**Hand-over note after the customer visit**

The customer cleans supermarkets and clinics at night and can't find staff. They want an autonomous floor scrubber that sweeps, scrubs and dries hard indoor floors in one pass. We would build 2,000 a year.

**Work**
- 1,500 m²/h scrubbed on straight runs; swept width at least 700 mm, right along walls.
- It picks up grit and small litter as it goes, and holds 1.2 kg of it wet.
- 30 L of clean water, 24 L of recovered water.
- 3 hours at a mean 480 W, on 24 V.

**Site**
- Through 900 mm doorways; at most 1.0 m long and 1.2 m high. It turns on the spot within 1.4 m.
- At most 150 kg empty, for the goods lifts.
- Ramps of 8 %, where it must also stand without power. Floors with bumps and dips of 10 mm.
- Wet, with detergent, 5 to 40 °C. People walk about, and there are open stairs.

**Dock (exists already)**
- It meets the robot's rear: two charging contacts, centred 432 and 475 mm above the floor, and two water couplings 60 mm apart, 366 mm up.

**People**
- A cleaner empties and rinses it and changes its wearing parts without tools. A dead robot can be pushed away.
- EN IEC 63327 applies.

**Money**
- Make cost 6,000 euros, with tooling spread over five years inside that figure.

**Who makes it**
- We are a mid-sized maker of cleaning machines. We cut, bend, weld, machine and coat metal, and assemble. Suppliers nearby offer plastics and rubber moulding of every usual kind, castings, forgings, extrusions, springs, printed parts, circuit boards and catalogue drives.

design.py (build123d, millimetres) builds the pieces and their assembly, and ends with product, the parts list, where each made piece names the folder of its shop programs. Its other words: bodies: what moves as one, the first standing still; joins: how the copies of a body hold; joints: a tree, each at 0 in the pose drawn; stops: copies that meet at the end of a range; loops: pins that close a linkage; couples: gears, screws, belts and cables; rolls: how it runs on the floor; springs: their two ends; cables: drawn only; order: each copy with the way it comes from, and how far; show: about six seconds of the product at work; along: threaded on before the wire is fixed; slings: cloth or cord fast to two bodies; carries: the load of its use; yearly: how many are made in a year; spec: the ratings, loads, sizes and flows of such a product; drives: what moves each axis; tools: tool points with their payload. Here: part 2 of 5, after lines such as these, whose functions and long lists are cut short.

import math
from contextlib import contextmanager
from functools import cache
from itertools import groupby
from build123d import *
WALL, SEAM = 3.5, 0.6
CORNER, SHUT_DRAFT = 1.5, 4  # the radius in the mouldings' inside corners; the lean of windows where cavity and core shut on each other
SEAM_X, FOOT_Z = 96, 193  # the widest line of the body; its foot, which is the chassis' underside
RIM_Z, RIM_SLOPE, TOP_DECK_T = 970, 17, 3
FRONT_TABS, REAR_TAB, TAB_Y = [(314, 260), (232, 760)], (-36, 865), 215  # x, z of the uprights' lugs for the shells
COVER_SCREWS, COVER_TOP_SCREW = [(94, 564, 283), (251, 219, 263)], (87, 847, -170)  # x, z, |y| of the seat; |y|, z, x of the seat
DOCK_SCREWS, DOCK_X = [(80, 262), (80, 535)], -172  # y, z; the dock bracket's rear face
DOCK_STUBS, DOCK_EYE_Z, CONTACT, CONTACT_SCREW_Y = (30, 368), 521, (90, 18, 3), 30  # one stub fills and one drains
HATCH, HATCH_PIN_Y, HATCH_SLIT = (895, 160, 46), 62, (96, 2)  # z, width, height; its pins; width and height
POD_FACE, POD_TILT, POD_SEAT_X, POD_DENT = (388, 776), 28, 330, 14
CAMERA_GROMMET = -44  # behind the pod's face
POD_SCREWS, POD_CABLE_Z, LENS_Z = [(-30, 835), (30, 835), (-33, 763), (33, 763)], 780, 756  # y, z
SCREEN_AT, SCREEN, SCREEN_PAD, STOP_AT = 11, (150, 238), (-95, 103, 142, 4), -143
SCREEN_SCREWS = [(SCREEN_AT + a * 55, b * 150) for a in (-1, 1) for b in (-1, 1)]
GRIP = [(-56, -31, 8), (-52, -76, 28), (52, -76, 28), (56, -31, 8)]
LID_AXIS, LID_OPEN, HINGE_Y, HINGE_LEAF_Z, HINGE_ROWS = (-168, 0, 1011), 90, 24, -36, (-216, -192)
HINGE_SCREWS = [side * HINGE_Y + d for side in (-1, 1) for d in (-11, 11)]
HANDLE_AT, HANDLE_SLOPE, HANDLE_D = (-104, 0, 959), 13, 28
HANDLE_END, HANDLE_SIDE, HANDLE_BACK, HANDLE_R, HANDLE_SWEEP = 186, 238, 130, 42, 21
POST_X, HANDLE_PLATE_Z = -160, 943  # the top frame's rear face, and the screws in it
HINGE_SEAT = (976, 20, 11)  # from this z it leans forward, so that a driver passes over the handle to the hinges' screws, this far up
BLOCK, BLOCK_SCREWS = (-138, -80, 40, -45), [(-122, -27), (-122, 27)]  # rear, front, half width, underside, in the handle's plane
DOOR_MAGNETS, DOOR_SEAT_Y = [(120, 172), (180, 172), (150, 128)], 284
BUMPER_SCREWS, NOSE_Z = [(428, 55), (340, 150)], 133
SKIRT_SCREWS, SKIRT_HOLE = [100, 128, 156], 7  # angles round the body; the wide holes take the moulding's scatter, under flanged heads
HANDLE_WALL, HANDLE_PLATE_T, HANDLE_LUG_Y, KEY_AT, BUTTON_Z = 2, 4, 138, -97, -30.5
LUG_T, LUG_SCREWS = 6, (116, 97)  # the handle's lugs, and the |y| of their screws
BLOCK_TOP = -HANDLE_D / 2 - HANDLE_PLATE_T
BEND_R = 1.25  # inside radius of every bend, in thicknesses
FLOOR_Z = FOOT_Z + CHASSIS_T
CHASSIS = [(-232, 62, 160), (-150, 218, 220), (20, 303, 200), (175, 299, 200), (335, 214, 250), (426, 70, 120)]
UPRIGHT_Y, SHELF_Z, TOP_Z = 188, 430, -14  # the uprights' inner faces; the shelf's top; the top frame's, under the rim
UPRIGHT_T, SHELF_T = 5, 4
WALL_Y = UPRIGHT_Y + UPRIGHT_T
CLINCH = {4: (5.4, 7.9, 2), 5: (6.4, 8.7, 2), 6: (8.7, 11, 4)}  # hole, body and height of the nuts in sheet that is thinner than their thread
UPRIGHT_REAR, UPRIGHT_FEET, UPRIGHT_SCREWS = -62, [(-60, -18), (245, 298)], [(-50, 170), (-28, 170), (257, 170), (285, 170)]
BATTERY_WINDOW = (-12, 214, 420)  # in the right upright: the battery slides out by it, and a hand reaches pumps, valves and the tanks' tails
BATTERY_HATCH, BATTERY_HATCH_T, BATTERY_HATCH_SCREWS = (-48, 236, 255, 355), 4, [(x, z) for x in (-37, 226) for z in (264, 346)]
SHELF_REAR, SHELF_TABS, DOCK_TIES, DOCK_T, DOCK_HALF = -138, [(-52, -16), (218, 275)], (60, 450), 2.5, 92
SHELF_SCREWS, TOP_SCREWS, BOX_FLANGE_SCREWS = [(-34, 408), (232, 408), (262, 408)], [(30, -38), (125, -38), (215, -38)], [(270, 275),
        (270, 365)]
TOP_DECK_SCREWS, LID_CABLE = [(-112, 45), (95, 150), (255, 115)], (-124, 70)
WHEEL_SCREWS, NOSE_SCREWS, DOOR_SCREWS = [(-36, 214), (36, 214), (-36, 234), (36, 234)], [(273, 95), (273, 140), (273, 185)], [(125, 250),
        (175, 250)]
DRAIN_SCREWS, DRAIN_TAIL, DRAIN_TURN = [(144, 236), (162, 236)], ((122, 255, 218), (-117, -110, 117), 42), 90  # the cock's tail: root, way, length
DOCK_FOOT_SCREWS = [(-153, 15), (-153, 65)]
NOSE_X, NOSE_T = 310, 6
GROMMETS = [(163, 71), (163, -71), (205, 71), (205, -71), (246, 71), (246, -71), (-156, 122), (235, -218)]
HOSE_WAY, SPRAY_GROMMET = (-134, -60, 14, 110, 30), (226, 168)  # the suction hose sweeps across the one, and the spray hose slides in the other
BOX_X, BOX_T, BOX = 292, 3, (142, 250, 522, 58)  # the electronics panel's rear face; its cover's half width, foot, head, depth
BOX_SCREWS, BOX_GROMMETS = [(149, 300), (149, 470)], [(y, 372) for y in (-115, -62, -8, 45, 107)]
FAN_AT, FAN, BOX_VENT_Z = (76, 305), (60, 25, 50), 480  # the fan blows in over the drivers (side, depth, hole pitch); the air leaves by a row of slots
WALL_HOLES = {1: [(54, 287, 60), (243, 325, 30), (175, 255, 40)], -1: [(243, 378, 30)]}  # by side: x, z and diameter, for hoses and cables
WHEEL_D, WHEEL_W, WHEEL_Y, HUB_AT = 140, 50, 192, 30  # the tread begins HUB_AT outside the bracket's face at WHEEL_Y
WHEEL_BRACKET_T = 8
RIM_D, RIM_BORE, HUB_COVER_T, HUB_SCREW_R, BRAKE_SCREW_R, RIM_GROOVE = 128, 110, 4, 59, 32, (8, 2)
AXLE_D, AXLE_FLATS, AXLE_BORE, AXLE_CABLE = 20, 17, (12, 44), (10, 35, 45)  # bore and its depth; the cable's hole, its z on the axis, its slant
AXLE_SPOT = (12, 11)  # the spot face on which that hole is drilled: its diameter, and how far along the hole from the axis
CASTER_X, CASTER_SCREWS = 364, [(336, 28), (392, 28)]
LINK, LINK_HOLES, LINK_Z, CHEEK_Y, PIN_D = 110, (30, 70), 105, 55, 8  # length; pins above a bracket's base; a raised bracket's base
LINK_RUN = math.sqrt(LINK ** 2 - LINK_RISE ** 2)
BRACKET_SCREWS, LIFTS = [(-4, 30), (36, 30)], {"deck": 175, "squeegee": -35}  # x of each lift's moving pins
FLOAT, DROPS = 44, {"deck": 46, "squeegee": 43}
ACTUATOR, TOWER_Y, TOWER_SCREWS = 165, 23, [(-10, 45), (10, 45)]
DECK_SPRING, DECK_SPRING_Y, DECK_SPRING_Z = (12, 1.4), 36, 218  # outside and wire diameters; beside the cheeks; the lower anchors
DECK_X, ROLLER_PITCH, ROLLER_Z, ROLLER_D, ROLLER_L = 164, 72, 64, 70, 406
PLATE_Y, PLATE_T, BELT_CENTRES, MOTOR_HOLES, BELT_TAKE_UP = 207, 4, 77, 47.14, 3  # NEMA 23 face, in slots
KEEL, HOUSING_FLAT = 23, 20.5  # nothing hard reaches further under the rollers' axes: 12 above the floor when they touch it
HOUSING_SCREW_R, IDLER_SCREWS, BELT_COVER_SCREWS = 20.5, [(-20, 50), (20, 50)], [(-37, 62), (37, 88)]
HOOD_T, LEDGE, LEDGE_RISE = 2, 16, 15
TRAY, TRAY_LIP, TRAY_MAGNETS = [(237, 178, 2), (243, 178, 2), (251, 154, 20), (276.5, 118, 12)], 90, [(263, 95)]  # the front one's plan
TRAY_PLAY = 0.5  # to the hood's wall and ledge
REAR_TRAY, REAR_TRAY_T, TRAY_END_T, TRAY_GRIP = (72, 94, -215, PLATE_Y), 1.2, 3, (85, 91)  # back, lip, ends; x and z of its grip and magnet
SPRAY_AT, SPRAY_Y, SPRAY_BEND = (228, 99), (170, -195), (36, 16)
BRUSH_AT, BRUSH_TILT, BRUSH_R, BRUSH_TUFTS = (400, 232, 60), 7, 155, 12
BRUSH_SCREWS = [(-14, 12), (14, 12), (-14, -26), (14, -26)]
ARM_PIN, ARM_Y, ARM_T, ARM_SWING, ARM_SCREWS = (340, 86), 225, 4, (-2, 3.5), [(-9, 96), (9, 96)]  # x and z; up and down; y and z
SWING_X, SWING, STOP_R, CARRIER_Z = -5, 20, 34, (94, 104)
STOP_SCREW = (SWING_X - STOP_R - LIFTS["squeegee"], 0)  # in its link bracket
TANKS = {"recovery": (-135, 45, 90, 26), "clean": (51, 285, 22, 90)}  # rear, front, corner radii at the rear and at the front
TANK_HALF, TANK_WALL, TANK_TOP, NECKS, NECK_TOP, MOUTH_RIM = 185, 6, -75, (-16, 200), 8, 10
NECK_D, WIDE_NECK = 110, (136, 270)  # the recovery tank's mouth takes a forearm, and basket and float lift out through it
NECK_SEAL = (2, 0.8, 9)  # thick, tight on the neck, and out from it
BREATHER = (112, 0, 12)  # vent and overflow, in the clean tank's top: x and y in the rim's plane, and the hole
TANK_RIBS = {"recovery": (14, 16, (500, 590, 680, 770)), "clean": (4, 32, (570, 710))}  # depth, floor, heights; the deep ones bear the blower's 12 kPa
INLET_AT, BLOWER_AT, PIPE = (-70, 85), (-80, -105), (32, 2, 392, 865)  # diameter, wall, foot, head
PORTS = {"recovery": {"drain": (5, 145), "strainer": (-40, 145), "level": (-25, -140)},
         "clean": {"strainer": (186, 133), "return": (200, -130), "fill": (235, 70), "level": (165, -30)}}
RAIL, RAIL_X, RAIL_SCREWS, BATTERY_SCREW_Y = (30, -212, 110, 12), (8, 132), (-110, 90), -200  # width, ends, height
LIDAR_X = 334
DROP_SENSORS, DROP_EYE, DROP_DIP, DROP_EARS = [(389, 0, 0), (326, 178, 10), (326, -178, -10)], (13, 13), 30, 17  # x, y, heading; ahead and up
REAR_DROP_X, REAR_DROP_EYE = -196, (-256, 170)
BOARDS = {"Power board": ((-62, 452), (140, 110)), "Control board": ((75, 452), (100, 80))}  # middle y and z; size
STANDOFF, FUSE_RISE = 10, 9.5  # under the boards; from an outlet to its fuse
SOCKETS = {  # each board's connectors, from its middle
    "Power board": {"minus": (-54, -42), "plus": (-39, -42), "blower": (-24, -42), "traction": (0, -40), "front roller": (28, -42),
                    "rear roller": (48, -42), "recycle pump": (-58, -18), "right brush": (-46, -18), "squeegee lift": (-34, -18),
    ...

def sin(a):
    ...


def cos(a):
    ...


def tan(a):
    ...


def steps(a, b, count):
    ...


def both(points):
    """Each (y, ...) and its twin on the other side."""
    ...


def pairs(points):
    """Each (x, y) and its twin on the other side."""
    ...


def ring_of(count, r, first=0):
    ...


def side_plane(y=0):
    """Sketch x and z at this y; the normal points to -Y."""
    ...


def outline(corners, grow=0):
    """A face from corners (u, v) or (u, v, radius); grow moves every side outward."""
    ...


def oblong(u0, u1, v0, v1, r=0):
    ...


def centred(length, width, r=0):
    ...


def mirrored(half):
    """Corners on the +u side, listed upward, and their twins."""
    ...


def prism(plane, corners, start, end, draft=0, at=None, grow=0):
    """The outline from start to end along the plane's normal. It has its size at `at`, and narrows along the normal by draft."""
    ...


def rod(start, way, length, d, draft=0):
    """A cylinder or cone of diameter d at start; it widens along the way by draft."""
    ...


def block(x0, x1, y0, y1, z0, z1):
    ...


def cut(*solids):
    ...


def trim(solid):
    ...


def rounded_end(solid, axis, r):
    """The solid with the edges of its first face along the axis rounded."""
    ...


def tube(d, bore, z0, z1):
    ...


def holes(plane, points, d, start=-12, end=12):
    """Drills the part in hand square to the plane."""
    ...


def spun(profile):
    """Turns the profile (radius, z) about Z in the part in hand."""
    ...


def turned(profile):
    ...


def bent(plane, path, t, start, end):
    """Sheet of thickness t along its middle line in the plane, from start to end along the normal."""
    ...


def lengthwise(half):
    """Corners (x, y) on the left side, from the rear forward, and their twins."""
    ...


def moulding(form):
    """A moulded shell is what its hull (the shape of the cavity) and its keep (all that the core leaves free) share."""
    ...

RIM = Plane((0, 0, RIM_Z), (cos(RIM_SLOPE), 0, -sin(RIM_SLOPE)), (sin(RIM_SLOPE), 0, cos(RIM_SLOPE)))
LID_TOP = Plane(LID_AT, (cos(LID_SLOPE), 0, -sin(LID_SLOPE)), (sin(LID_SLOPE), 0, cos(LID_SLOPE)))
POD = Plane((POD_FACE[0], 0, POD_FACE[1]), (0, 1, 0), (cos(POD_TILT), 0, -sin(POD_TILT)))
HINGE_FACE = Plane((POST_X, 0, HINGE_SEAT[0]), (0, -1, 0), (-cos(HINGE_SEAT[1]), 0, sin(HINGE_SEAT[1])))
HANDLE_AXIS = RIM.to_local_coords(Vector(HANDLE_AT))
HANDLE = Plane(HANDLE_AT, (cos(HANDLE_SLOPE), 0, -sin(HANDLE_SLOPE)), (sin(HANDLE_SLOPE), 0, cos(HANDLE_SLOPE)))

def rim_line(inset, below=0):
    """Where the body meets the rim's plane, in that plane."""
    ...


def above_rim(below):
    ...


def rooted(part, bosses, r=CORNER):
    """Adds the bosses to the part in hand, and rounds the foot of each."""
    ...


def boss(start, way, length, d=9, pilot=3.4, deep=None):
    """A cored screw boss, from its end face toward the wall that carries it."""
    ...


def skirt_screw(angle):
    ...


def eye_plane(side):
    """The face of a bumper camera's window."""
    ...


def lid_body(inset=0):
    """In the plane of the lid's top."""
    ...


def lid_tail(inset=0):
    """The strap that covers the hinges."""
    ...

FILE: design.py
@cache
def lid_form():
    x0, x1, half, high = SCREEN_PAD
    thumb = oblong(146, 196, -47, 47, 22)
    with BuildPart() as hull:
        add([lid_body(), lid_tail()])
        add(prism(Plane.XY, oblong(x0, x1, -half, half, 8), -1, high, 45, 0))
        fillet(hull.edges(Select.NEW), CORNER)
        cut(prism(Plane.XY, thumb, -4, 1, -55, 0))
        cut(prism(Plane.XY, oblong(SCREEN_AT - SCREEN[0] / 2, SCREEN_AT + SCREEN[0] / 2, -SCREEN[1] / 2, SCREEN[1] / 2, 3), -1, 6, -35,
                  high - 3))
        cut(prism(Plane.YZ, GRIP, 222, 290, -1, 250))
    with BuildPart() as room:
        add(lid_body(3))
        fillet(room.edges().filter_by(Plane.XY).sort_by(Axis.Z)[1:], CORNER)
        add(rounded_end(lid_tail(3), -Axis.Z, CORNER))
        add(rounded_end(prism(Plane.XY, oblong(x0, x1, -half, half, 8), -4, high - 3, 45, -1.2), -Axis.Z, CORNER))
        cut(prism(Plane.XY, thumb, -7, 1, -55, -3.6))
    with BuildPart() as keep:
        add(block(-280, 300, -260, 260, -110, 20))
        cut(LID_TOP.to_local_coords(prism(RIM, oblong(-400, 500, -300, 300), -100, 0)) - prism(side_plane(),
                [(-280, -67.9), (-245, -67.9), (-240, -40), (-280, -40)], -80, 80), room.part)
        add([boss((x, y, -15), (0, 0, 1), 14) for x, y in SCREEN_SCREWS])
        ribs = [oblong(HINGE_ROWS[0] + 3, HINGE_ROWS[1] - 3, y - 0.8, y + 0.8) for y in HINGE_SCREWS]
        ribs += [oblong(x - 0.8, x + 0.8, y0 + 3, y1 - 3) for x in HINGE_ROWS for y0, y1 in zip(HINGE_SCREWS, HINGE_SCREWS[1:])]
        add([prism(Plane.XY, rib, HINGE_LEAF_Z + 2, 0, -0.55) for rib in ribs])
        add([boss((x, y, HINGE_LEAF_Z), (0, 0, 1), 36) for x in HINGE_ROWS for y in HINGE_SCREWS])
    return hull.part, keep.part


def make_lid():
    with BuildPart() as lid:
        add(moulding(lid_form()))
        holes(Plane.XY, [(STOP_AT, 0)], 22.3)
    return lid.part


@cache
def grip_cup_form():
    """The scoop behind the lid's front window."""
    def scoop(grow):
        floor = mirrored([(38, -60, 16), (46, -33, 7)])
        knee, mouth = (236, mirrored(GRIP[2:])), (275 + (not grow), mirrored([(54, -77.5, 29), (57.5, -28.5, 9)]))
        ends = [(217 - grow, floor), mouth]
        ahead, behind = (toward(knee, end, WALL / abs(end[0] - knee[0])) for end in ends)
        blend = [ahead, toward(knee, toward(ahead, behind, 0.5), 0.5), behind]
        lofts = [Solid.make_loft([(Plane.YZ.offset(x) * outline(corners, grow)).outer_wire() for x, corners in run])
                 for run in ((ends[0], ahead), blend, (behind, mouth))]
        return rounded_end(lofts[0], Axis.X, CORNER + grow) + lofts[1:]

    def toward(a, b, share):
        return a[0] + (b[0] - a[0]) * share, [[u + (v - u) * share for u, v in zip(p, q)] for p, q in zip(a[1], b[1])]
    with BuildPart() as keep:
        add(lid_body(3.1))
        cut(scoop(0))
    return scoop(2.5), keep.part


def make_grip_cup():
    return moulding(grip_cup_form())


@cache
def top_deck_form():
    """In the rim's plane: the dark ring round the lid, and the deck under it. It is sealed to both necks, so spills run off over its front edge."""
    with BuildPart() as hull:
        extrude(Face(rim_line(0, TOP_DECK_T)), TOP_DECK_T, (0, 0, 1))
        add(Solid.make_loft([rim_line(0, TOP_DECK_T), Pos(0, 0, -13) * rim_line(-13 * tan(SHUT_DRAFT), TOP_DECK_T)], True))
        cut(*(rod((x, y, TOP_Z + 3), (0, 0, 1), 15, 11.5, 1) for x, y in pairs(TOP_DECK_SCREWS)))
    with BuildPart() as lip:
        add(Solid.make_loft([rim_line(6.5, 2.5), rim_line(6.5, 2.5).moved(Location((0, 0, -3)))], True))
        add(Solid.make_loft([rim_line(8.5, 2.5).moved(Location((0, 0, z))) for z in (1, -4)], True), mode=Mode.SUBTRACT)
        cut(block(-200, -150, -100, 100, -20, 5))
    with BuildPart() as keep:
        add([block(-200, 400, -300, 300, -TOP_DECK_T, 5), lip.part])
        rooted(keep, [boss((x, y, TOP_Z), (0, 0, 1), 12, 17, 0) for x, y in pairs(TOP_DECK_SCREWS)])
        cut(*(neck(name, Plane.XY, -4, 1, 3) for name in TANKS), block(-200, -159, -68, 68, -4, 1))
        holes(Plane.XY, [LID_CABLE], 20, -4, 1)
        holes(Plane.XY, pairs(TOP_DECK_SCREWS), 5.5, TOP_Z - 1, 0)
    return hull.part, keep.part


def make_top_deck():
    return moulding(top_deck_form())


def handle_path():
    """The straight after each tight bend, and the radius of the long bow between them."""
    s, c = sin(HANDLE_SWEEP), cos(HANDLE_SWEEP)
    ahead, across = HANDLE_BACK - HANDLE_R * (1 + c), HANDLE_SIDE - HANDLE_R * (1 - s)
    return (ahead * s - across * (1 - c)) / (1 - c), (across * s - ahead * c) / (1 - c)


def make_handle():
    _, big = handle_path()
    y = HANDLE_SIDE - HANDLE_R
    leave = (-HANDLE_R * (1 + cos(HANDLE_SWEEP)), y + HANDLE_R * sin(HANDLE_SWEEP))
    meet = (-HANDLE_BACK + big * (1 - cos(HANDLE_SWEEP)), big * sin(HANDLE_SWEEP))
    with BuildPart() as handle:
        with BuildLine() as line:
            Line((0, -HANDLE_END), (0, -y))
            ThreePointArc((0, -y), (-HANDLE_R, -HANDLE_SIDE), (leave[0], -leave[1]))
            Line((leave[0], -leave[1]), (meet[0], -meet[1]))
            ThreePointArc((meet[0], -meet[1]), (-HANDLE_BACK, 0), meet)
            Line(meet, leave)
            ThreePointArc(leave, (-HANDLE_R, HANDLE_SIDE), (0, y))
            Line((0, y), (0, HANDLE_END))
        with BuildSketch(side_plane(-HANDLE_END)):
            Circle(HANDLE_D / 2)
            Circle(HANDLE_D / 2 - HANDLE_WALL, mode=Mode.SUBTRACT)
        sweep(path=line.wire())
    return handle.part


HANDLE_PLUG = [(4, 0), (HANDLE_D / 2, 0), (HANDLE_D / 2, 4), (HANDLE_D / 2 - HANDLE_WALL - 0.15, 4),
               (HANDLE_D / 2 - HANDLE_WALL - 0.15, 12.5), (11.3, 13), (4, 13)]
HANDLE_SPACER = oblong(4.5, HANDLE_D / 2, 0, HANDLE_END - 4 - HANDLE_LUG_Y)


def make_handle_plug():
    return turned(HANDLE_PLUG)


def make_handle_spacer():
    return turned(HANDLE_SPACER)


def make_handle_plate():
    """Welded under the bow and screwed to the top frame, so that the handle can't turn on its two bolts"""
    a, b = (HANDLE.from_local_coords((x, 0, (BLOCK_TOP - HANDLE_D / 2) / 2)) for x in (BLOCK[0], 0))
    x = POST_X - HANDLE_PLATE_T / 2
    with BuildPart() as plate:
        add(bent(side_plane(), [(a.X, a.Z), (x, a.Z + (b.Z - a.Z) * (x - a.X) / (b.X - a.X)), (x, HANDLE_PLATE_Z - 10)], HANDLE_PLATE_T,
                 -BLOCK[2], BLOCK[2]))
        trim(prism(HANDLE, lengthwise([(-160, 45), (-85, 45), (-85, 31), (0, 31)]), -80, 0))
        holes(HANDLE.offset(BLOCK_TOP), BLOCK_SCREWS, 4, -1, HANDLE_PLATE_T + 1)
        holes(Plane.YZ.offset(POST_X), both([(20, HANDLE_PLATE_Z)]), 5.5, -5, 1)
        holes(Plane.YZ.offset(POST_X), [(0, HANDLE_PLATE_Z)], 11, -5, 1)
    return plate.part


@cache
def switch_block_form():
    """The box under the handle, with the key switch and the push-mode button."""
    x0, x1, half, low = BLOCK
    top = BLOCK_TOP
    notch = prism(Plane.XY, oblong(x1 - 8, x1 + 6, -14, 14, 2), top - 14, top + 2, -SHUT_DRAFT, top)
    with BuildPart() as hull:
        add(prism(Plane.XY, oblong(x0, x1, -half, half, 7), low, top + 1, -2, top))
        fillet(hull.edges().group_by(Axis.Z)[0], 3.5)
        add(notch)
        holes(Plane.XY, [(KEY_AT, 0)], 19.2, low - 1, low + 3)
        cut(*(rod((x, y, top - 3), (0, 0, -1), 30, 8.2, 0.6) for x, y in BLOCK_SCREWS))
    with BuildPart() as room:
        add(prism(Plane.XY, oblong(x0, x1, -half, half, 7), low + 2.5, top + 2, -2, top, -2.5))
        fillet(room.edges().group_by(Axis.Z)[0], CORNER)
        add(notch)
    with BuildPart() as keep:
        add(block(x0 - 5, x1 + 5, -half - 5, half + 5, low - 5, top))
        cut(room.part)
        add([boss((x, y, top), (0, 0, -1), 30, 12.6, 0) for x, y in BLOCK_SCREWS])
    return hull.part, keep.part


def make_switch_block():
    with BuildPart() as box:
        add(moulding(switch_block_form()))
        cut(rod((BLOCK[0] - 2, 0, BUTTON_Z), (1, 0, 0), 7, 16))
        holes(Plane.XY.offset(BLOCK_TOP), BLOCK_SCREWS, 4.5, -4, 2)
    return box.part


# ======== Frame
LEFT_WALL, RIGHT_WALL = (Plane((0, side * WALL_Y, 0), (1, 0, 0), (0, side, 0)) for side in (1, -1))
LEFT_INSIDE = Plane((0, UPRIGHT_Y, 0), (1, 0, 0), (0, -1, 0))
FLOOR, BOX_FACE = Plane.XY.offset(FLOOR_Z), Plane.YZ.offset(BOX_X + BOX_T)
UNDER_NOSE = Plane((0, 0, NOSE_Z - NOSE_T), (1, 0, 0), (0, 0, -1))
# Bought units that stand on two M4 screws: the face that carries them, their middle in it and their turn, length, width and height
UNITS = {
    "Traction driver": (BOX_FACE, [(-62, 305)], (126, 92, 32)),
    "Brush driver": (BOX_FACE, [(45, 305), (107, 305)], (38, 92, 32)),
    "Computer": (BOX_FACE, [(0, 600)], (170, 120, 46)),
    "Loudspeaker": (BOX_FACE, [(-122, 600)], (22, 60, 24)),
    "Pump": (FLOOR, [(218, 118, 180), (92, 154)], (104, 60, 62)),  # for clean water, and for recovered water
    "Filter": (RIGHT_WALL, [(20, 588), (160, 588)], (64, 36, 68)),
    "Silencer": (RIGHT_WALL.offset(BATTERY_HATCH_T).rotated((0, -90, 0)), [(FLOOR_Z + 103, -5)], (60, 86, 58)),
    "Contactor": (LEFT_WALL, [(185, -335)], (52, 44, 48)),
    "Main fuse": (LEFT_WALL, [(100, -335)], (60, 26, 26)),
    "Water valve": (LEFT_INSIDE, [(186, 362)], (36, 26, 66)),
    "Diverter valve": (LEFT_INSIDE, [(124, 314)], (36, 30, 42)),
    "Bumper switch": (UNDER_NOSE, [(365, -100)], (26, 24, 14)),
    "Lidar": (FLOOR, [(LIDAR_X, 0)], (50, 50, 42)),
}
PANEL_UNITS = [name for name, (face, _, _) in UNITS.items() if face is BOX_FACE]


def unit_screws(*names):
    return [UNITS[n][0].from_local_coords((u + s * (UNITS[n][2][0] / 2 + 6), v)) for n in names for u, v, *_ in UNITS[n][1] for s in (-1, 1)]


def holes_for(*names, d=4):
    for name in names:
        way = UNITS[name][0].z_dir
        cut(*(rod(p + way, -way, 10, d) for p in unit_screws(name)))


def blower_feet():
    return [(BLOWER_AT[0] + x, BLOWER_AT[1] + y) for x, y in ring_of(3, 52, 30)]


def board_holes(name):
    length, width = BOARDS[name][1]
    return [(a * (length / 2 - 5), b * (width / 2 - 5)) for a in (-1, 1) for b in (-1, 1)]


def board_screws(name):
    return [(BOARDS[name][0][0] + u, BOARDS[name][0][1] + v) for u, v in board_holes(name)]


def drop_planes():
    return [Plane((x, y, FLOOR_Z), (cos(a), sin(a), 0), (0, 0, 1)) for x, y, a in DROP_SENSORS]


def make_chassis():
    with BuildPart() as plate:
        add(prism(Plane.XY, lengthwise(CHASSIS), FOOT_Z, FLOOR_Z))
        cut(prism(FLOOR, [(70, 320), (70, 254, 10), (180, 254, 10), (180, 320)], -12, 1))  # for the drain hose's recess
        for x in LIFTS.values():
            cut(prism(FLOOR, oblong(x - 17, x + 17, -15, 15, 8), -12, 1))
            holes(FLOOR, [(x + LINK_RUN - u, v) for u, v in pairs(BRACKET_SCREWS)], 5.5)
            holes(FLOOR, [(x + u, v) for u, v in pairs(TOWER_SCREWS)], 5)
        holes(FLOOR, pairs(WHEEL_SCREWS), 9)
        holes(FLOOR, pairs(UPRIGHT_SCREWS + NOSE_SCREWS) + blower_feet(), 6)
        holes(FLOOR, [(x, y) for x in RAIL_X for y in RAIL_SCREWS], 6.6)
        holes(FLOOR, pairs(DOOR_SCREWS + DOCK_FOOT_SCREWS + [skirt_screw(a) for a in SKIRT_SCREWS]), 5)
        holes(FLOOR, GROMMETS, 20)
        holes(FLOOR, [SPRAY_GROMMET], 30)
        cut(prism(FLOOR, oblong(*HOSE_WAY), -12, 1))
        holes(FLOOR, [(LIDAR_X, 0)], 36)
        cut(prism(FLOOR, oblong(LIDAR_X, LIDAR_X + 23, -6, 6, 4), -12, 1))
        holes_for("Pump", "Lidar")
        for plane in drop_planes():
            cut(prism(plane, oblong(DROP_EYE[0] + 9, 80, -11, 11, 4), -12, 1))
            holes(plane, pairs([(0, DROP_EARS)]), 4)
        holes(FLOOR, pairs([(REAR_DROP_X, DROP_EARS)]) + DRAIN_SCREWS, 4)
    return plate.part


def top_point(x, z):
    """World x and z of a point in the rim's frame."""
    p = RIM.from_local_coords((x, 0, z))
    return p.X, p.Z

def upright(side):
    """Built as the left one. The right one carries other units, and has the battery's window."""
    t, half = UPRIGHT_T, UPRIGHT_T / 2
    mid, (x1, _), (x2, _), (x3, z3) = UPRIGHT_Y + half, *FRONT_TABS, REAR_TAB
    wall, back = side_plane(mid), math.ceil(t * (1 + BEND_R))  # the edge stands back from a lug or foot by its bend
    top = lambda x: RIM_Z - x * tan(RIM_SLOPE) - 21
    with BuildPart() as plate:
        add(prism(wall, [(UPRIGHT_REAR, FLOOR_Z + back, 1), (x1 - back, FLOOR_Z + back, 1), (x1 - back, 290, 5), (286, 310, 5), (286, 440, 20),
                         (x2 - back, 520, 20), (x2 - back, top(x2 - back), 5),
                         (x3 + back, top(x3 + back), 5), (x3 + back, 830, 5), (UPRIGHT_REAR, 785, 5)], -half, half))
        add([bent(Plane.YZ, [(mid, FLOOR_Z + 20), (mid, FLOOR_Z + half), (158, FLOOR_Z + half)], t, *span) for span in UPRIGHT_FEET])
        add([bent(Plane.XY, [(x - 20, mid), (x - half, mid), (x - half, TAB_Y + 9)], t, z - 14, z + 14) for x, z in FRONT_TABS])
        add(bent(Plane.XY, [(x3 + 20, mid), (x3 + half, mid), (x3 + half, TAB_Y + 7)], t, z3 - 14, z3 + 12))
        cut(prism(wall, oblong(10, 170, 620, 800, 30), -t, t))
        holes(FLOOR, UPRIGHT_SCREWS, 6.6, -1, t + 1)
        holes(wall, SHELF_SCREWS + BOX_FLANGE_SCREWS + [top_point(*p) for p in TOP_SCREWS], 6.6, -t, t)
        holes(wall, [p[:2] for p in COVER_SCREWS], 5, -t, t)
        for x, z, d in WALL_HOLES[side]:
            holes(wall, [(x, z)], d, -t, t)
        for x, z in (*FRONT_TABS, REAR_TAB):
            holes(Plane.YZ.offset(x), [(TAB_Y, z)], 4.8, -t - 1, t + 1)
        if side < 0:
            cut(prism(wall, oblong(*BATTERY_WINDOW[:2], FOOT_Z, BATTERY_WINDOW[2], 5), -t, t))
            holes(wall, BATTERY_HATCH_SCREWS, 5, -t, t)
            mirror(about=Plane.XZ, mode=Mode.REPLACE)
        holes_for(*(("Filter",) if side < 0 else ("Contactor", "Main fuse", "Water valve", "Diverter valve")))
    return plate.part


def make_left_upright():
    return upright(1)


def make_right_upright():
    return upright(-1)


def make_tank_shelf():
    """Its right flange is two tabs, beside the battery's window. Its tail is bent up behind the tanks, and takes the dock's push."""
    t, half = SHELF_T, SHELF_T / 2
    mid, edge, tail, face = SHELF_Z - half, UPRIGHT_Y - half, DOCK_X + DOCK_T + half, Plane.XY.offset(SHELF_Z)
    with BuildPart() as shelf:
        add(prism(face, lengthwise([(SHELF_REAR, 178, 60), (286, 178, 5)]), -t, 0))
        for side, span in ((1, (SHELF_TABS[0][0], SHELF_TABS[1][1])), *((-1, tab) for tab in SHELF_TABS)):
            add(bent(Plane.YZ, [(side * 170, mid), (side * edge, mid), (side * edge, SHELF_Z - 34)], t, *span))
        add(bent(side_plane(), [(SHELF_REAR + 5, mid), (tail, mid), (tail, DOCK_TIES[1] + 10)], t, -DOCK_TIES[0] - 10, DOCK_TIES[0] + 10))
        for point, d in (hole for name in TANKS for hole in tank_holes(name)):
            holes(face, [point], d + 13)
        holes(Plane.YZ.offset(tail), both([DOCK_TIES]), 5.5, -3, 3)
        for side in (-1, 1):
            holes(side_plane(side * edge), SHELF_SCREWS, CLINCH[6][0], -3, 3)
    return shelf.part


def post_screws():
    return both([COVER_TOP_SCREW[:2], (20, HANDLE_PLATE_Z)])


def make_top_frame():
    """It ties the uprights, locates the tanks' necks, and carries the hinges and the handle."""
    mid, x, lean = TOP_Z - 1.5, POST_X + 1.5, HINGE_SEAT[1]
    across, knee = Plane(RIM.origin, (0, 1, 0), RIM.x_dir), Vector(x, 0, HINGE_SEAT[0] - 1.5 * tan(lean / 2))
    crown = knee + HINGE_FACE.y_dir * ((mid - RIM.to_local_coords(knee).Z) / cos(lean - RIM_SLOPE))
    with BuildPart() as frame:
        add(prism(RIM, lengthwise([(-144, 55), (-144, 84, 8), (-122, 130, 8), (-100, 146, 20), (-76, 180, 5), (248, 180, 10),
                                   (292, 90, 30)]), TOP_Z - 3, TOP_Z))
        add(bent(side_plane(), [top_point(-135, mid), (crown.X, crown.Z), (knee.X, knee.Z), (x, 900)], 3, -55, 55))
        add(prism(Plane.YZ, mirrored([(100, 835, 8), (100, 870, 8), (55, 925)]), POST_X, POST_X + 3))
        add(bent(across, [(1.5 - UPRIGHT_Y, -50), (1.5 - UPRIGHT_Y, mid), (UPRIGHT_Y - 1.5, mid), (UPRIGHT_Y - 1.5, -50)], 3, -70, 235))
        top, post = RIM.offset(TOP_Z), Plane.YZ.offset(POST_X)
        cut(*(neck(name, RIM, TOP_Z - 4, TOP_Z + 1, 1.5) for name in TANKS))
        holes(top, [LID_CABLE], 20, -4, 1)
        holes(top, pairs(TOP_DECK_SCREWS), CLINCH[5][0], -4, 1)
        holes(top, pairs([(HANDLE_AXIS.X, y) for y in LUG_SCREWS]), 6.6, -4, 1)
        cut(prism(top, oblong(75, 128, -120, 120, 20), -4, 1))
        for side in (-1, 1):
            holes(side_plane(side * (UPRIGHT_Y - 1.5)), [top_point(*p) for p in TOP_SCREWS], CLINCH[6][0], -3, 3)
        holes(HINGE_FACE, [(y, HINGE_SEAT[2]) for y in HINGE_SCREWS], CLINCH[5][0], -4, 1)
        holes(post, post_screws(), CLINCH[5][0], -1, 4)
        holes(post, both([(20, HATCH[0])]), 22.5, -1, 4)
        holes(post, [(0, HANDLE_PLATE_Z)], 11, -1, 4)
    return frame.part


def make_handle_lug():
    """About the handle's bolt, on its outer face; its top lies under the top frame."""
    half, top = LUG_T / 2, TOP_Z - 3 - HANDLE_AXIS.Z
    with BuildPart() as lug:
        add(bent(Plane.YZ, [(-half, -13), (-half, top - half), (LUG_SCREWS[-1] - HANDLE_LUG_Y - 9, top - half)], LUG_T, -12, 12))
        holes(side_plane(), [(0, 0)], 9)
        holes(Plane.XY.offset(top), [(0, y - HANDLE_LUG_Y) for y in LUG_SCREWS], 6, -LUG_T - 1, 1)
    return lug.part


def brush_plane(side):
    """The underside of the plate that carries a side brush's motor."""
    return Plane((BRUSH_AT[0], side * BRUSH_AT[1], BRUSH_AT[2]), (side * cos(BRUSH_TILT), 0, -side * sin(BRUSH_TILT)),
                 (sin(BRUSH_TILT), 0, cos(BRUSH_TILT)))


def eye_screws(side):
    return [Plane(eye_plane(side).origin, eye_plane(side).x_dir, (0, 0, 1)).from_local_coords((u, 50)) for u in (-10, 10)]


def arm_plane(side=0):
    """The underside of a side brush's arm, on its middle line and level with the brush's axis."""
    return Plane((BRUSH_AT[0], side * ARM_Y, BRUSH_AT[2]), (cos(BRUSH_TILT), 0, -sin(BRUSH_TILT)), (sin(BRUSH_TILT), 0, cos(BRUSH_TILT)))


def arm_swung(point, angle):
    pin = Vector(ARM_PIN[0], 0, ARM_PIN[1])
    return pin + (Vector(point) - pin).rotate(Axis.Y, angle)


ARM_TAIL = -96


def make_brush_arm():
    """One for both sides, so it has the motor's holes twice. Its tail is the lower stop, and the horns of its ears the upper one."""
    t, ear = ARM_T, TOWER_Y - 0.4 - ARM_T / 2
    pin = arm_plane().to_local_coords(Vector(ARM_PIN[0], 0, ARM_PIN[1]))
    horn = [arm_plane().to_local_coords(arm_swung((NOSE_X + x, 0, z), -ARM_SWING[0])) for x, z in ((0, 114), (0, 109), (7, 106))]
    with BuildPart() as arm:
        add(bent(Plane.YZ, [(-ear, 50), (-ear, t / 2), (ear, t / 2), (ear, 50)], t, ARM_TAIL, -45))
        trim(prism(side_plane(), [(-82, -1), (-45, -1), (-45, pin.Z + 8, 8), *((p.X, p.Z) for p in horn), (-82, 14)], -30, 30))
        add(prism(Plane.XY, lengthwise([(ARM_TAIL, 12, 3), (-36, 12), (-22, 28, 4), (24, 28, 6)]), 0, t))
        holes(side_plane(), [(pin.X, pin.Z)], PIN_D + 0.2, -30, 30)
        holes(Plane.XY, pairs([(u, v + BRUSH_AT[1] - ARM_Y) for u, v in BRUSH_SCREWS[:2]]), 4.5)
        with BuildSketch():
            SlotCenterToCenter(2 * (BRUSH_AT[1] - ARM_Y), 15, 90)
        extrude(amount=t, mode=Mode.SUBTRACT)
    return arm.part


def make_arm_bracket():
    (x, z), mid = ARM_PIN, TOWER_Y + 1.5
    with BuildPart() as bracket:
        add(bent(Plane.XY, [(x + 11, -mid), (NOSE_X + 1.5, -mid), (NOSE_X + 1.5, mid), (x + 11, mid)], 3, z - 9, z + 18))
        trim(prism(side_plane(), [(NOSE_X - 1, z - 9), (x + 11, z - 9, 8), (x + 11, z + 8, 8), (NOSE_X + 12, z + 18), (NOSE_X - 1, z + 18)], -30, 30))
        holes(side_plane(), [ARM_PIN], PIN_D + 0.1, -30, 30)
        holes(Plane.YZ.offset(NOSE_X), ARM_SCREWS, 5.5, -1, 4)
    return bracket.part


def make_nose_bracket():
    """The wall behind the lidar, with a leg for each side brush, and the floor over the caster."""
    web, level = NOSE_X - NOSE_T / 2, NOSE_Z - NOSE_T / 2
    foot = round(arm_swung(arm_plane().from_local_coords((ARM_TAIL, 0, ARM_T)), ARM_SWING[1]).Z, 1)
    with BuildPart() as nose:
        add(prism(Plane.YZ, mirrored([(180, NOSE_Z + 8), (180, foot, 6), (258, foot, 6), (258, 128, 8), (205, 146, 8), (205, 178), (70, 178),
                                      (62, FOOT_Z - 1)]), NOSE_X - NOSE_T, NOSE_X))
        add(bent(side_plane(), [(web, 150), (web, level), (330, level)], NOSE_T, -168, 168))
        add(prism(Plane.XY, lengthwise([(325, 168), (394, 168, 6), (441, 74, 10)]), NOSE_Z - NOSE_T, NOSE_Z))
        for side in (-1, 1):
            add(bent(side_plane(), [(web, 170), (web, FOOT_Z - NOSE_T / 2), (260, FOOT_Z - NOSE_T / 2)], NOSE_T,
                     *sorted((side * 78, side * 205))))
            holes(Plane.YZ.offset(web), [(side * ARM_Y + y, z) for y, z in ARM_SCREWS], 5, -NOSE_T, NOSE_T)
            holes(Plane.XY.offset(level), [(p.X, p.Y) for p in eye_screws(side)], 4)
        holes(Plane.XY.offset(FOOT_Z), pairs(NOSE_SCREWS), 6.6, -NOSE_T - 1, 1)
        holes(Plane.XY.offset(level), pairs(CASTER_SCREWS), 9)
        holes(Plane.XY.offset(level), pairs(BUMPER_SCREWS), 5.5)
        holes_for("Bumper switch")
    return nose.part


def make_door_bracket():
    y = DOOR_SEAT_Y - 1
    with BuildPart() as bracket:
        add(bent(Plane.YZ, [(240, FOOT_Z - 1), (y, FOOT_Z - 1), (y, 118)], 2, 108, 192))
        holes(Plane.XY.offset(FOOT_Z), DOOR_SCREWS, 5.5, -3, 1)
    return bracket.part


def make_dock_bracket():
    """A channel on a foot. The shelf's tail holds it between the two contacts."""
    t, wall = DOCK_T, Plane.YZ.offset(DOCK_X)
    x, edge = DOCK_X + t / 2, DOCK_HALF - t / 2
    with BuildPart() as bracket:
        add(bent(Plane.XY, [(DOCK_X + 25, -edge), (x, -edge), (x, edge), (DOCK_X + 25, edge)], t, FLOOR_Z + 9, 548))
        add(bent(side_plane(), [(x, FLOOR_Z + 16), (x, FLOOR_Z + t / 2), (-145, FLOOR_Z + t / 2)], t, -80, 80))
        cut(prism(wall, oblong(-45, 45, 398, 532, 12), -1, 4), prism(wall, oblong(-55, 55, 235, 330, 20), -1, 4))
        holes(wall, both(DOCK_SCREWS), 5.3, -1, 4)
        holes(wall, both([DOCK_TIES]), CLINCH[5][0], -1, 4)
        holes(wall, both([DOCK_STUBS]), 34, -1, 4)
        holes(FLOOR, pairs(DOCK_FOOT_SCREWS), 5.5, -1, 4)
    return bracket.part


def make_charging_contact():
    """Two screws only hold it. The current leaves by a stud that is soldered in flush; its nuts and lug clamp metal alone."""
    with BuildPart() as bar:
        add(prism(Plane.XY, oblong(-CONTACT[0] / 2, CONTACT[0] / 2, -CONTACT[1] / 2, CONTACT[1] / 2, 4), 0, CONTACT[2]))
        holes(Plane.XY, both([(CONTACT_SCREW_Y, 0)]), 4.5)
        holes(Plane.XY, [(0, 0)], 5.1)
    return bar.part


def make_battery_rail():
    """The battery slides in on two of these, clear of the screws' heads in the chassis."""
    wide, right, left, high = RAIL
    with BuildPart() as rail:
        add(prism(Plane.XY, oblong(-wide / 2, wide / 2, right, left, 5), 0, high))
        holes(Plane.XY, [(0, y) for y in (BATTERY_SCREW_Y, *RAIL_SCREWS)], 6)
    return rail.part


def make_battery_hatch():
    """It ties the window's two sides, and carries the silencer."""
    with BuildPart() as hatch:
        add(prism(RIGHT_WALL, oblong(*BATTERY_HATCH, 8), 0, BATTERY_HATCH_T))
        cut(prism(RIGHT_WALL, oblong(70, 195, BATTERY_HATCH[2] + 22, BATTERY_HATCH[3] - 22, 20), -1, BATTERY_HATCH_T + 1))
        holes(RIGHT_WALL, BATTERY_HATCH_SCREWS, 5.5)
        holes_for("Silencer")
    return hatch.part


BATTERY_PAD, PAD_T = centred(120, 20, 5), 12  # under the shelf, squeezed to 8: it holds the battery's far end down
SCREEN_GASKET, SCREEN_WINDOW, GASKET_T = centred(164, 254, 4), centred(*SCREEN, 3), 1.2  # squeezed to 1


def make_battery_pad():
    with BuildPart() as pad:
        add(prism(Plane.XY, BATTERY_PAD, 0, PAD_T))
    return pad.part


def make_electronics_panel():
    mid, edge = BOX_X + BOX_T / 2, UPRIGHT_Y - BOX_T / 2
    with BuildPart() as panel:
        add(prism(BOX_FACE, mirrored([(181, 246, 4), (181, 388, 4), (158, 400, 4), (158, 640, 15), (100, 668, 15)]), -BOX_T, 0))
        add(bent(Plane.XY, [(258, -edge), (mid, -edge), (mid, edge), (258, edge)], BOX_T, 258, 380))
        for side in (-1, 1):
            holes(side_plane(side * edge), BOX_FLANGE_SCREWS, CLINCH[6][0], -3, 3)
        holes(BOX_FACE, BOX_GROMMETS, 30, -4, 1)
        holes(BOX_FACE, both(BOX_SCREWS), CLINCH[4][0], -4, 1)
        holes(BOX_FACE, [p for name in BOARDS for p in board_screws(name)], 4.2, -4, 1)
        holes_for(*PANEL_UNITS, d=CLINCH[4][0])
    return panel.part


def cup(corners, depth, wall, ears, edge, ear_r=6):
    """A drafted cover, open toward -Z, with an ear for each screw: its hull and its keep."""
    with BuildPart() as hull:
        add(prism(Plane.XY, corners, 0, depth, 1.5))
        fillet(hull.edges().group_by(Axis.Z)[-1], edge)
        for u, v in ears:
            add(prism(Plane.XY, oblong(u - ear_r - 6 * (u > 0), u + ear_r + 6 * (u < 0), v - ear_r, v + ear_r, ear_r - 1), 0, 3))
        holes(Plane.XY, ears, 4.5)
    with BuildPart() as room:
        add(prism(Plane.XY, corners, -1, depth - wall, 1.5, 0, -wall))
        fillet(room.edges().group_by(Axis.Z)[-1], edge - wall)
    return hull.part, block(-400, 400, -700, 700, -5, depth + 5) - room.part


def fan_screws(u=0, v=0):
    return [(u + a * FAN[2] / 2, v + b * FAN[2] / 2) for a in (-1, 1) for b in (-1, 1)]


@cache
def electronics_cover_form():
    hull, keep = cup(oblong(-BOX[0], BOX[0], BOX[1], BOX[2], 10), BOX[3], 2.5, both(BOX_SCREWS), 7)
    hull -= [prism(Plane.XY, oblong(y - 2, y + 2, BOX_VENT_Z - 20, BOX_VENT_Z + 20, 1.5), BOX[3] - 3, BOX[3] + 1, -1)
             for y in steps(-120, 120, 20)]
    hull -= [rod((*p, BOX[3] - 3), (0, 0, 1), 4, d) for p, d in ((FAN_AT, 54), *((p, 5.3) for p in fan_screws(*FAN_AT)))]
    notch = prism(Plane.XY, oblong(88, 130, BOX[2] - 8, BOX[2] + 8), -1, 16, SHUT_DRAFT, 8)  # for the cables from above
    return hull + notch, keep - notch


def make_electronics_cover():
    return moulding(electronics_cover_form())


def bare_board(name, pegs=()):
    length, width = BOARDS[name][1]
    with BuildPart() as board:
        Box(length, width, 1.6, align=(Align.CENTER, Align.CENTER, Align.MIN))
        holes(Plane.XY, board_holes(name), 3.2)
        for point in pegs:
            holes(Plane.XY, [point], 2.4)
    return board.part


def make_power_board():
    """The traction fuse's holder has a peg."""
    u, v = SOCKETS["Power board"]["traction"]
    return bare_board("Power board", [(u, v + FUSE_RISE)])


def make_control_board():
    return bare_board("Control board")


def camera_screws():
    return [POD.from_local_coords((y, -5, -16)) for y in (-18, 18)]


def make_camera_bracket():
    x, tip = POD_SEAT_X + 1, POD.from_local_coords((0, -4, -7))
    with BuildPart() as bracket:
        add(bent(side_plane(), [(x, 842), (x, tip.Z + (tip.X - x) * tan(POD_TILT)), (tip.X, tip.Z)], 2, -38, 38))
        holes(Plane.YZ.offset(x), POD_SCREWS[:2], 5.3, -2, 2)
        cut(*(rod(p - POD.y_dir, POD.y_dir, 4, 3.4) for p in camera_screws()),
            rod(POD.from_local_coords((0, -6, CAMERA_GROMMET)), POD.y_dir, 4, 11))
    return bracket.part


# ======== Tanks
def wide_neck(grow=0):
    """The recovery tank's neck in plan, about its middle."""
    r, y = WIDE_NECK[0] / 2 + grow, (WIDE_NECK[1] - WIDE_NECK[0]) / 2
    return Face(Wire([Edge.make_line((r, -y), (r, y)), Edge.make_three_point_arc((r, y), (0, y + r), (-r, y)),
                      Edge.make_line((-r, y), (-r, -y)), Edge.make_three_point_arc((-r, -y), (0, -y - r), (r, -y))]))


def neck(name, plane, start, end, grow=0):
    """A length of a tank's neck, with the plane standing for the rim's."""
    x = NECKS[name == "clean"]
    if name == "clean":
        return rod(plane.from_local_coords((x, 0, start)), plane.z_dir, end - start, NECK_D + 2 * grow)
    return Solid.extrude(plane.offset(start) * Pos(x, 0, 0) * wide_neck(grow), plane.z_dir * (end - start))


def tank_body(name, inset=0):
    (x0, x1, r0, r1), (deep, floor, heights) = TANKS[name], TANK_RIBS[name]
    plan, mitre = lengthwise([(x0, TANK_HALF, r0), (x1, TANK_HALF, r1)]), inset * math.tan(math.atan((deep + 1) / 15) / 2)
    with BuildPart() as body:
        add(prism(Plane.XY, plan, SHELF_Z + inset, 1000, grow=-inset))
        cut(above_rim(inset - TANK_TOP))
        fillet([e for f in body.faces().filter_by(lambda f: abs(f.normal_at().Z) > 0.5) for e in f.edges()], 12 - inset)
        add(neck(name, RIM, TANK_TOP - 20, NECK_TOP - inset, -inset))
        tops = lambda: body.faces().filter_by(RIM).sort_by(Axis(RIM.origin, RIM.z_dir))
        fillet(tops()[0].inner_wires()[0].edges(), 6 + inset)
        fillet(tops()[-1].edges(), 7.5 - inset)
        for z in heights:
            rings = [(Plane.XY.offset(z + way * (floor / 2 + flank + mitre)) * outline(plan, grow - inset)).outer_wire()
                     for way, flank, grow in ((-1, 15, 1), (-1, 0, -deep), (1, 0, -deep), (1, 15, 1))]
            half = floor / 2 + 14.5 + mitre
            cut(block(-200, 350, -250, 250, z - half, z + half) - Solid.make_loft(rings, True))
    return body.part


def tank_holes(name):
    return [(p, 38 if kind == "level" else 26) for kind, p in PORTS[name].items()] + [(p, 38) for p in (INLET_AT, BLOWER_AT) if name == "recovery"]


def tank(name):
    with BuildPart() as shell:
        add(tank_body(name))
        cut(tank_body(name, TANK_WALL), neck(name, RIM, NECK_TOP - 8, NECK_TOP + 1, -MOUTH_RIM))
        if name == "clean":
            holes(RIM.offset(TANK_TOP), [BREATHER[:2]], BREATHER[2], -8, 1)
        for point, d in tank_holes(name):
            holes(Plane.XY.offset(SHELF_Z), [point], d, -1, 8)
    return shell.part


def make_recovery_tank():
    return tank("recovery")


def make_clean_tank():
    return tank("clean")


def tank_cap_form():
    """A soft, dished bung with a rib to pull it by; z = 0 is the tank's mouth, which squeezes its wall by a fifth."""
    r = NECK_D / 2 - MOUTH_RIM
    with BuildPart() as keep:
        add(block(-60, 60, -60, 60, -20, 4))
        cut(turned([(0, -11), (r - 3.2, -11), (r - 2.2, 5), (0, 5)]))
        add(prism(Plane.XY, oblong(1.5 - r, r - 1.5, -1.5, 1.5), -12, 3, 1))
    return turned([(0, -14), (r - 1, -14), (r + 0.55, -8), (r + 0.65, 0), (56, 0), (56.1, 4), (0, 4)]), keep.part


def make_tank_cap():
    return moulding(tank_cap_form())


def recovery_cap_form():
    """The same bung for the wide mouth. Its ribs carry the vacuum, which draws it tight."""
    def lofted(*levels):
        return Solid.make_loft([(Pos(0, 0, z) * wide_neck(grow - MOUTH_RIM)).outer_wire() for z, grow in levels], True)
    r, y = WIDE_NECK[0] / 2 - MOUTH_RIM, (WIDE_NECK[1] - WIDE_NECK[0]) / 2
    with BuildPart() as keep:
        add(block(-80, 80, -150, 150, -20, 4))
        cut(lofted((-11, -3.2), (5, -2.2)))
        add([prism(Plane.XY, oblong(-r - 2, r + 2, v - 1.5, v + 1.5), -12, 3, 1) for v in steps(-y - 20, y + 20, 5)])
    return lofted((-14, -1), (-8, 0.55), (0, 0.65)) + lofted((0, 11), (4, 11.1)), keep.part


def make_recovery_cap():
    return moulding(recovery_cap_form())


def make_recovery_neck_seal():
    t, tight, out = NECK_SEAL
    with BuildPart() as seal:
        extrude(wide_neck(out) - wide_neck(-tight), t, (0, 0, 1))
    return seal.part


def make_clean_neck_seal():
    t, tight, out = NECK_SEAL
    with BuildPart() as seal:
        add(tube(NECK_D + 2 * out, NECK_D - 2 * tight, 0, t))
    return seal.part


def make_standpipe():
    with BuildPart() as pipe:
        add(tube(PIPE[0], PIPE[0] - 2 * PIPE[1], 0, PIPE[3] - PIPE[2]))
    return pipe.part


def make_screen_gasket():
    with BuildPart() as gasket:
        add(prism(Plane.XY, SCREEN_GASKET, 0, GASKET_T))
        cut(prism(Plane.XY, SCREEN_WINDOW, -1, 2))
    return gasket.part


# ======== Drive wheels. Z points outward from the bracket's face
def make_wheel_bracket():
    t = WHEEL_BRACKET_T
    mid, hub = WHEEL_Y - t / 2, WHEEL_D / 2
    with BuildPart() as bracket:
        add(bent(Plane.YZ, [(mid, 30), (mid, FOOT_Z - t / 2), (244, FOOT_Z - t / 2)], t, -50, 50))
        trim(prism(side_plane(), mirrored([(40, hub - 29, 10), (50, 120), (50, 200)]), -260, -170))
        cut(rod((0, mid - t, hub), (0, 1, 0), 2 * t, AXLE_D + 0.3) & block(-AXLE_FLATS / 2 - 0.15, AXLE_FLATS / 2 + 0.15, 0, 300, 0, 100))
        holes(side_plane(mid), [(v, hub - u) for u, v in ring_of(3, BRAKE_SCREW_R, 60)], 4.5, -t, t)
        holes(Plane.XY.offset(FOOT_Z), WHEEL_SCREWS, 8, -t - 1, 1)
    return bracket.part


AXLE = [(AXLE_BORE[0] / 2, -24), (9, -24), (10, -23), (10, 36), (12.5, 36), (12.5, 55), (11, 55), (11, 65.5), (10.5, 66), (8.5, 66),
        (8.5, 75.5), (8, 76), (0, 76)]
AXLE_COLLAR, FLATS_END = [(10.025, 0), (18, 0), (18, 6), (12.5, 6), (12.5, 23.5), (12, 24), (10.025, 24)], 2


def axle_cable_hole():
    """Where it meets the axis, and its way out toward the stator."""
    _, z, slant = AXLE_CABLE
    return Vector(0, 0, z), Vector(-sin(slant), 0, cos(slant))


def make_wheel_axle():
    """Bored for the motor's cable; the stator's seat is knurled, and the flats take its torque."""
    r, deep = AXLE_BORE[0] / 2, AXLE_BORE[1]
    with BuildPart() as axle:
        spun([*AXLE, (0, deep + r / tan(59)), (r, deep)])
        cut(*(block(-11, 11, side * AXLE_FLATS / 2, side * 11, AXLE[0][1] - 1, FLATS_END) for side in (-1, 1)))
        start, way = axle_cable_hole()
        cut(rod(start + way * AXLE_SPOT[1], way, 15, AXLE_SPOT[0]), rod(start, way, 26, AXLE_CABLE[0]))
    return axle.part


def make_axle_collar():
    """The axle's nut draws it tight between the bracket and the bearing: its wide face takes the wheel's moment, and the seal runs on it."""
    return turned(AXLE_COLLAR)


def rim_groove():
    """It keeps the tread from walking off; the lands beside it are knurled, left bare and primed."""
    (wide, deep), middle, r = RIM_GROOVE, HUB_AT + WHEEL_W / 2, RIM_D / 2
    return [(r, middle - wide / 2), (r - deep, middle - wide / 2), (r - deep, middle + wide / 2), (r, middle + wide / 2)]


def hub_rim_profile():
    z0, z1, r0, r1 = HUB_AT + HUB_COVER_T, HUB_AT + WHEEL_W - HUB_COVER_T, RIM_BORE / 2, RIM_D / 2
    return [(r0 + 0.8, z0), (r1, z0), *rim_groove(), (r1, z1), (r0 + 0.8, z1), (r0, z1 - 0.8), (r0, z0 + 0.8)]


def make_hub_rim():
    with BuildPart() as rim:
        spun(hub_rim_profile())
        for z, way in ((HUB_AT + HUB_COVER_T, 1), (HUB_AT + WHEEL_W - HUB_COVER_T, -1)):
            for x, y in ring_of(6, HUB_SCREW_R):
                cut(rod((x, y, z), (0, 0, way), 8, 3), rod((x, y, z), (0, 0, way), 11, 2.5),
                    Solid.make_cone(1.25, 0, 0.75, Plane((x, y, z + 11 * way), z_dir=(0, 0, way))))
    return rim.part


INNER_COVER = [(16, 18), (24.5, 18), (25, 18.5), (25, 30), (63.5, 30), (63.5, 34), (54.97, 34), (54.97, 35.5), (54.5, 36), (21.5, 36),
               (20.99, 35.5), (20.99, 24), (16, 24)]
OUTER_COVER = [(0, 80), (63.5, 80), (63.5, 76), (54.97, 76), (54.97, 74.5), (54.5, 74), (22, 74), (22, 66), (18, 66), (17.49, 66.5),
               (17.49, 76), (13, 76), (13, 77), (0, 77)]


def hub_cover(profile, z, way):
    with BuildPart() as cover:
        spun(profile)
        with Locations(Plane((0, 0, z), (1, 0, 0), (0, 0, way))):
            with PolarLocations(HUB_SCREW_R, 6):
                CounterSinkHole(1.7, 3.36, counter_sink_angle=90)
    return cover.part


def make_inner_hub_cover():
    return hub_cover(INNER_COVER, HUB_AT, -1)


def make_outer_hub_cover():
    return hub_cover(OUTER_COVER, HUB_AT + WHEEL_W, 1)


def make_tyre():
    r = WHEEL_D / 2
    with BuildPart() as tyre:
        spun([(RIM_D / 2, HUB_AT), (r - 0.5, HUB_AT, 4), (r, HUB_AT + WHEEL_W / 2), (r - 0.5, HUB_AT + WHEEL_W, 4),
              (RIM_D / 2, HUB_AT + WHEEL_W), *rim_groove()[::-1]])
    return tyre.part


# ======== Lifts
def make_link_bracket():
    """Four alike: two hang under the chassis, one stands on the deck, one carries the squeegee's pivot."""
    mid, top = CHEEK_Y + 1.5, LINK_HOLES[1] + 12
    with BuildPart() as bracket:
        add(bent(Plane.YZ, [(-mid, top), (-mid, 1.5), (mid, 1.5), (mid, top)], 3, -13, 45))
        trim(prism(side_plane(), [(-13, -1), (45, -1), (45, 20, 5), (12, top, 10), (-13, top, 10)], -70, 70))
        holes(side_plane(), [(0, z) for z in LINK_HOLES], PIN_D + 0.1, -70, 70)
        holes(Plane.XY, pairs(BRACKET_SCREWS), CLINCH[5][0], -1, 4)
        holes(Plane.XY, [STOP_SCREW], 8.2, -1, 4)
        holes(Plane.XY, [(SWING_X - LIFTS["squeegee"], 0)], 10.2, -1, 4)
    return bracket.part


def make_lift_link():
    mid = CHEEK_Y - 3
    with BuildPart() as link:
        add(bent(Plane.YZ, [(-mid, 0), (-mid, 15), (mid, 15), (mid, 0)], 3, 30, LINK - 30))
        for side in (-1, 1):
            add(prism(side_plane(side * mid), oblong(-9, LINK + 9, -9, 9, 8.9), -1.5, 1.5))
        holes(side_plane(), [(0, 0), (LINK, 0)], 10, -70, 70)
    return link.part


def pin_profile(grip):
    """A headed pin with a groove for a DIN 6799 clip of size 7."""
    r = PIN_D / 2 - 0.02
    return [(0, -2), (6, -2), (6, 0), (r, 0), (r, grip + 0.2), (3.5, grip + 0.2), (3.5, grip + 1.15), (r, grip + 1.15), (r, grip + 2.9),
            (r - 0.6, grip + 3.5), (0, grip + 3.5)]


def make_link_pin():
    return turned(pin_profile(2 * CHEEK_Y + 6))


def make_actuator_pin():
    return turned(pin_profile(2 * TOWER_Y + 6))


def spring_pin_grooves():
    """Radius, from z and to z: for a clip outside each cheek, and for each spring's hook."""
    half = [(3.5, TOWER_Y + 3.2, TOWER_Y + 4.15), (3, DECK_SPRING_Y - 1, DECK_SPRING_Y + 1)]
    return [(r, -z1, -z0) for r, z0, z1 in half[::-1]] + half


SPRING_PIN_END = DECK_SPRING_Y + 4

def make_spring_pin():
    r, end = PIN_D / 2, SPRING_PIN_END
    grooves = [p for floor, z0, z1 in spring_pin_grooves() for p in ((r, z0), (floor, z0), (floor, z1), (r, z1))]
    return turned([(0, -end), (r - 0.6, -end), (r, 0.6 - end), *grooves, (r, end - 0.6), (r - 0.6, end), (0, end)])


def deck_spring_ends(side):
    return [Vector(LIFTS["deck"], side * DECK_SPRING_Y, z) for z in (DECK_SPRING_Z + 2.5, actuator_z() - PIN_D / 2)]


def make_deck_spring():
    (d, wire), (a, b) = DECK_SPRING, deck_spring_ends(1)
    with BuildPart() as spring:
        add(tube(d, d - 2 * wire, 0, (b - a).length))
    return spring.part


def actuator_z():
    return LINK_Z + LINK_HOLES[1] + ACTUATOR


def make_actuator_cheek():
    mid, top = TOWER_Y + 1.5, actuator_z() + FLOAT + 13
    with BuildPart() as cheek:
        add(bent(Plane.YZ, [(mid, top), (mid, FLOOR_Z + 1.5), (55, FLOOR_Z + 1.5)], 3, -18, 18))
        trim(prism(side_plane(), oblong(-18, 18, 150, top, 12), -70, 0))
        with BuildSketch(side_plane(mid)):
            with Locations((0, actuator_z() + FLOAT / 2)):
                SlotCenterToCenter(FLOAT - 0.3, PIN_D + 0.3, 90)
        extrude(amount=3, both=True, mode=Mode.SUBTRACT)
        holes(FLOOR, TOWER_SCREWS, 5.5, -1, 4)
        holes(side_plane(mid), [(0, DECK_SPRING_Z)], CLINCH[5][0], -3, 3)
    return cheek.part


# ======== Roller deck. Its two ends are alike, half a turn apart
ROLLER_X = DECK_X - ROLLER_PITCH / 2
DRIVE_END = Plane((ROLLER_X, PLATE_Y + PLATE_T + 4, ROLLER_Z), (0, 0, 1), (0, -1, 0))
IDLE_END = Plane((ROLLER_X, -PLATE_Y - PLATE_T - 3, ROLLER_Z), (-1, 0, 0), (0, 1, 0))
BELT_SIDE = Plane((ROLLER_X, PLATE_Y + PLATE_T, ROLLER_Z), (-1, 0, 0), (0, 1, 0))
HALF_TURN = Pos(DECK_X, 0, 0) * Rot(0, 0, 180) * Pos(-DECK_X, 0, 0)


def motor_screws():
    return [(a * MOTOR_HOLES / 2, BELT_CENTRES + b * MOTOR_HOLES / 2) for a in (-1, 1) for b in (-1, 1)]


def make_deck_plate():
    """It carries one roller's drive, and reaches over the other roller's idle end: that roller and its tray come out under it."""
    crown = ROLLER_D / 2 + 2
    near, far = crown - ROLLER_PITCH, -ROLLER_PITCH - 33
    with BuildPart() as plate:
        add(prism(BELT_SIDE, [(28, -KEEL, 16), (28, 10, 8), (51, 18, 5), (51, 40, 5), (45, 48, 5), (45, 114, 10), (-45, 114, 10),
                              (-45, 60, 5), (far, 60, 8), (far, crown + 1, 3), (near, crown + 1, 18), (near, -KEEL, 16)], -PLATE_T, 0))
        holes(BELT_SIDE, [(0, 0)], 32.3)
        with BuildSketch(BELT_SIDE):
            with Locations((0, BELT_CENTRES)):
                SlotCenterToCenter(BELT_TAKE_UP, 38.6, 90)
            with Locations(*motor_screws()):
                SlotCenterToCenter(BELT_TAKE_UP, 4.6, 90)
        extrude(amount=-PLATE_T, mode=Mode.SUBTRACT)
        holes(BELT_SIDE, ring_of(3, HOUSING_SCREW_R, 90) + BELT_COVER_SCREWS, 4)
        holes(BELT_SIDE, [(u - ROLLER_PITCH, v) for u, v in IDLER_SCREWS], CLINCH[5][0])
    return plate.part


def make_deck_hood():
    """Its rear and front walls end in the trays' ledges; the rear ledge rises, and so keeps its tray off the roller."""
    half, low = HOOD_T / 2, ROLLER_Z - KEEL + HOOD_T / 2
    rear, front, wide, top = REAR_TRAY[0] - 0.2 - half, TRAY[-1][0] + TRAY_PLAY, TRAY[-1][1], LINK_Z - half
    path = [(rear + LEDGE, low + LEDGE * tan(LEDGE_RISE)), (rear, low), (rear, top), (front + half, top), (front + half, low),
            (front - LEDGE, low)]
    with BuildPart() as hood:
        add(bent(side_plane(), path, HOOD_T, -PLATE_Y, PLATE_Y))
        trim(prism(Plane.XY, lengthwise([(0, 220), (240, 220), (240, 195), (254, wide - 4), (300, wide - 4)]), 0, 150))
        holes(Plane.XY.offset(top), [(LIFTS["deck"] + u, v) for u, v in pairs(BRACKET_SCREWS)], 5.5, -2, 2)
        cut(prism(Plane.XY.offset(top), oblong(SPRAY_AT[0] - 5, SPRAY_AT[0] + 5, SPRAY_Y[0] - 20, SPRAY_Y[0] + 5, 4.5), -2, 2))
    return hood.part


def spray_holes():
    return steps(SPRAY_Y[0] - 22, SPRAY_Y[1] + 15, 7)


def make_spray_bar():
    (x, z), (y0, y1) = SPRAY_AT, SPRAY_Y
    with BuildPart() as bar:
        with BuildLine() as line:
            FilletPolyline((x, y0, z + SPRAY_BEND[0]), (x, y0, z), (x, y1, z), radius=SPRAY_BEND[1])
        with BuildSketch(Plane((x, y0, z + SPRAY_BEND[0]))):
            Circle(4)
            Circle(3, mode=Mode.SUBTRACT)
        sweep(path=line.wire())
        cut(*(rod((x, y, z), (0, 0, -1), 5, 1.5) for y in spray_holes()))
    return bar.part


HOUSING, SEAL_Z = [(12.5, 0), (25, 0), (25, 4), (16, 4), (16, 29), (15.5, 29.5), (10.5, 29.5), (10.5, 26), (11.995, 26), (11.995, 0.5)], 26.4
SPINDLE = [(0, -20), (5.5, -20), (6, -19.5), (6, 26), (7.5, 26), (7.5, 45), (6.5, 46), (0, 46)]
IDLER_STUB = [(3, 3.2), (5.5, 3.2), (6, 3.7), (6, 20), (7.75, 20), (7.75, 23), (3, 23)]
SHAFT_SLEEVE, SHAFT_SPACER, BEARING_SPACER = oblong(6.1, 7.5, 0, 11), oblong(6.1, 7.75, 6, 20), oblong(10.4, 11.9, 6, 20)
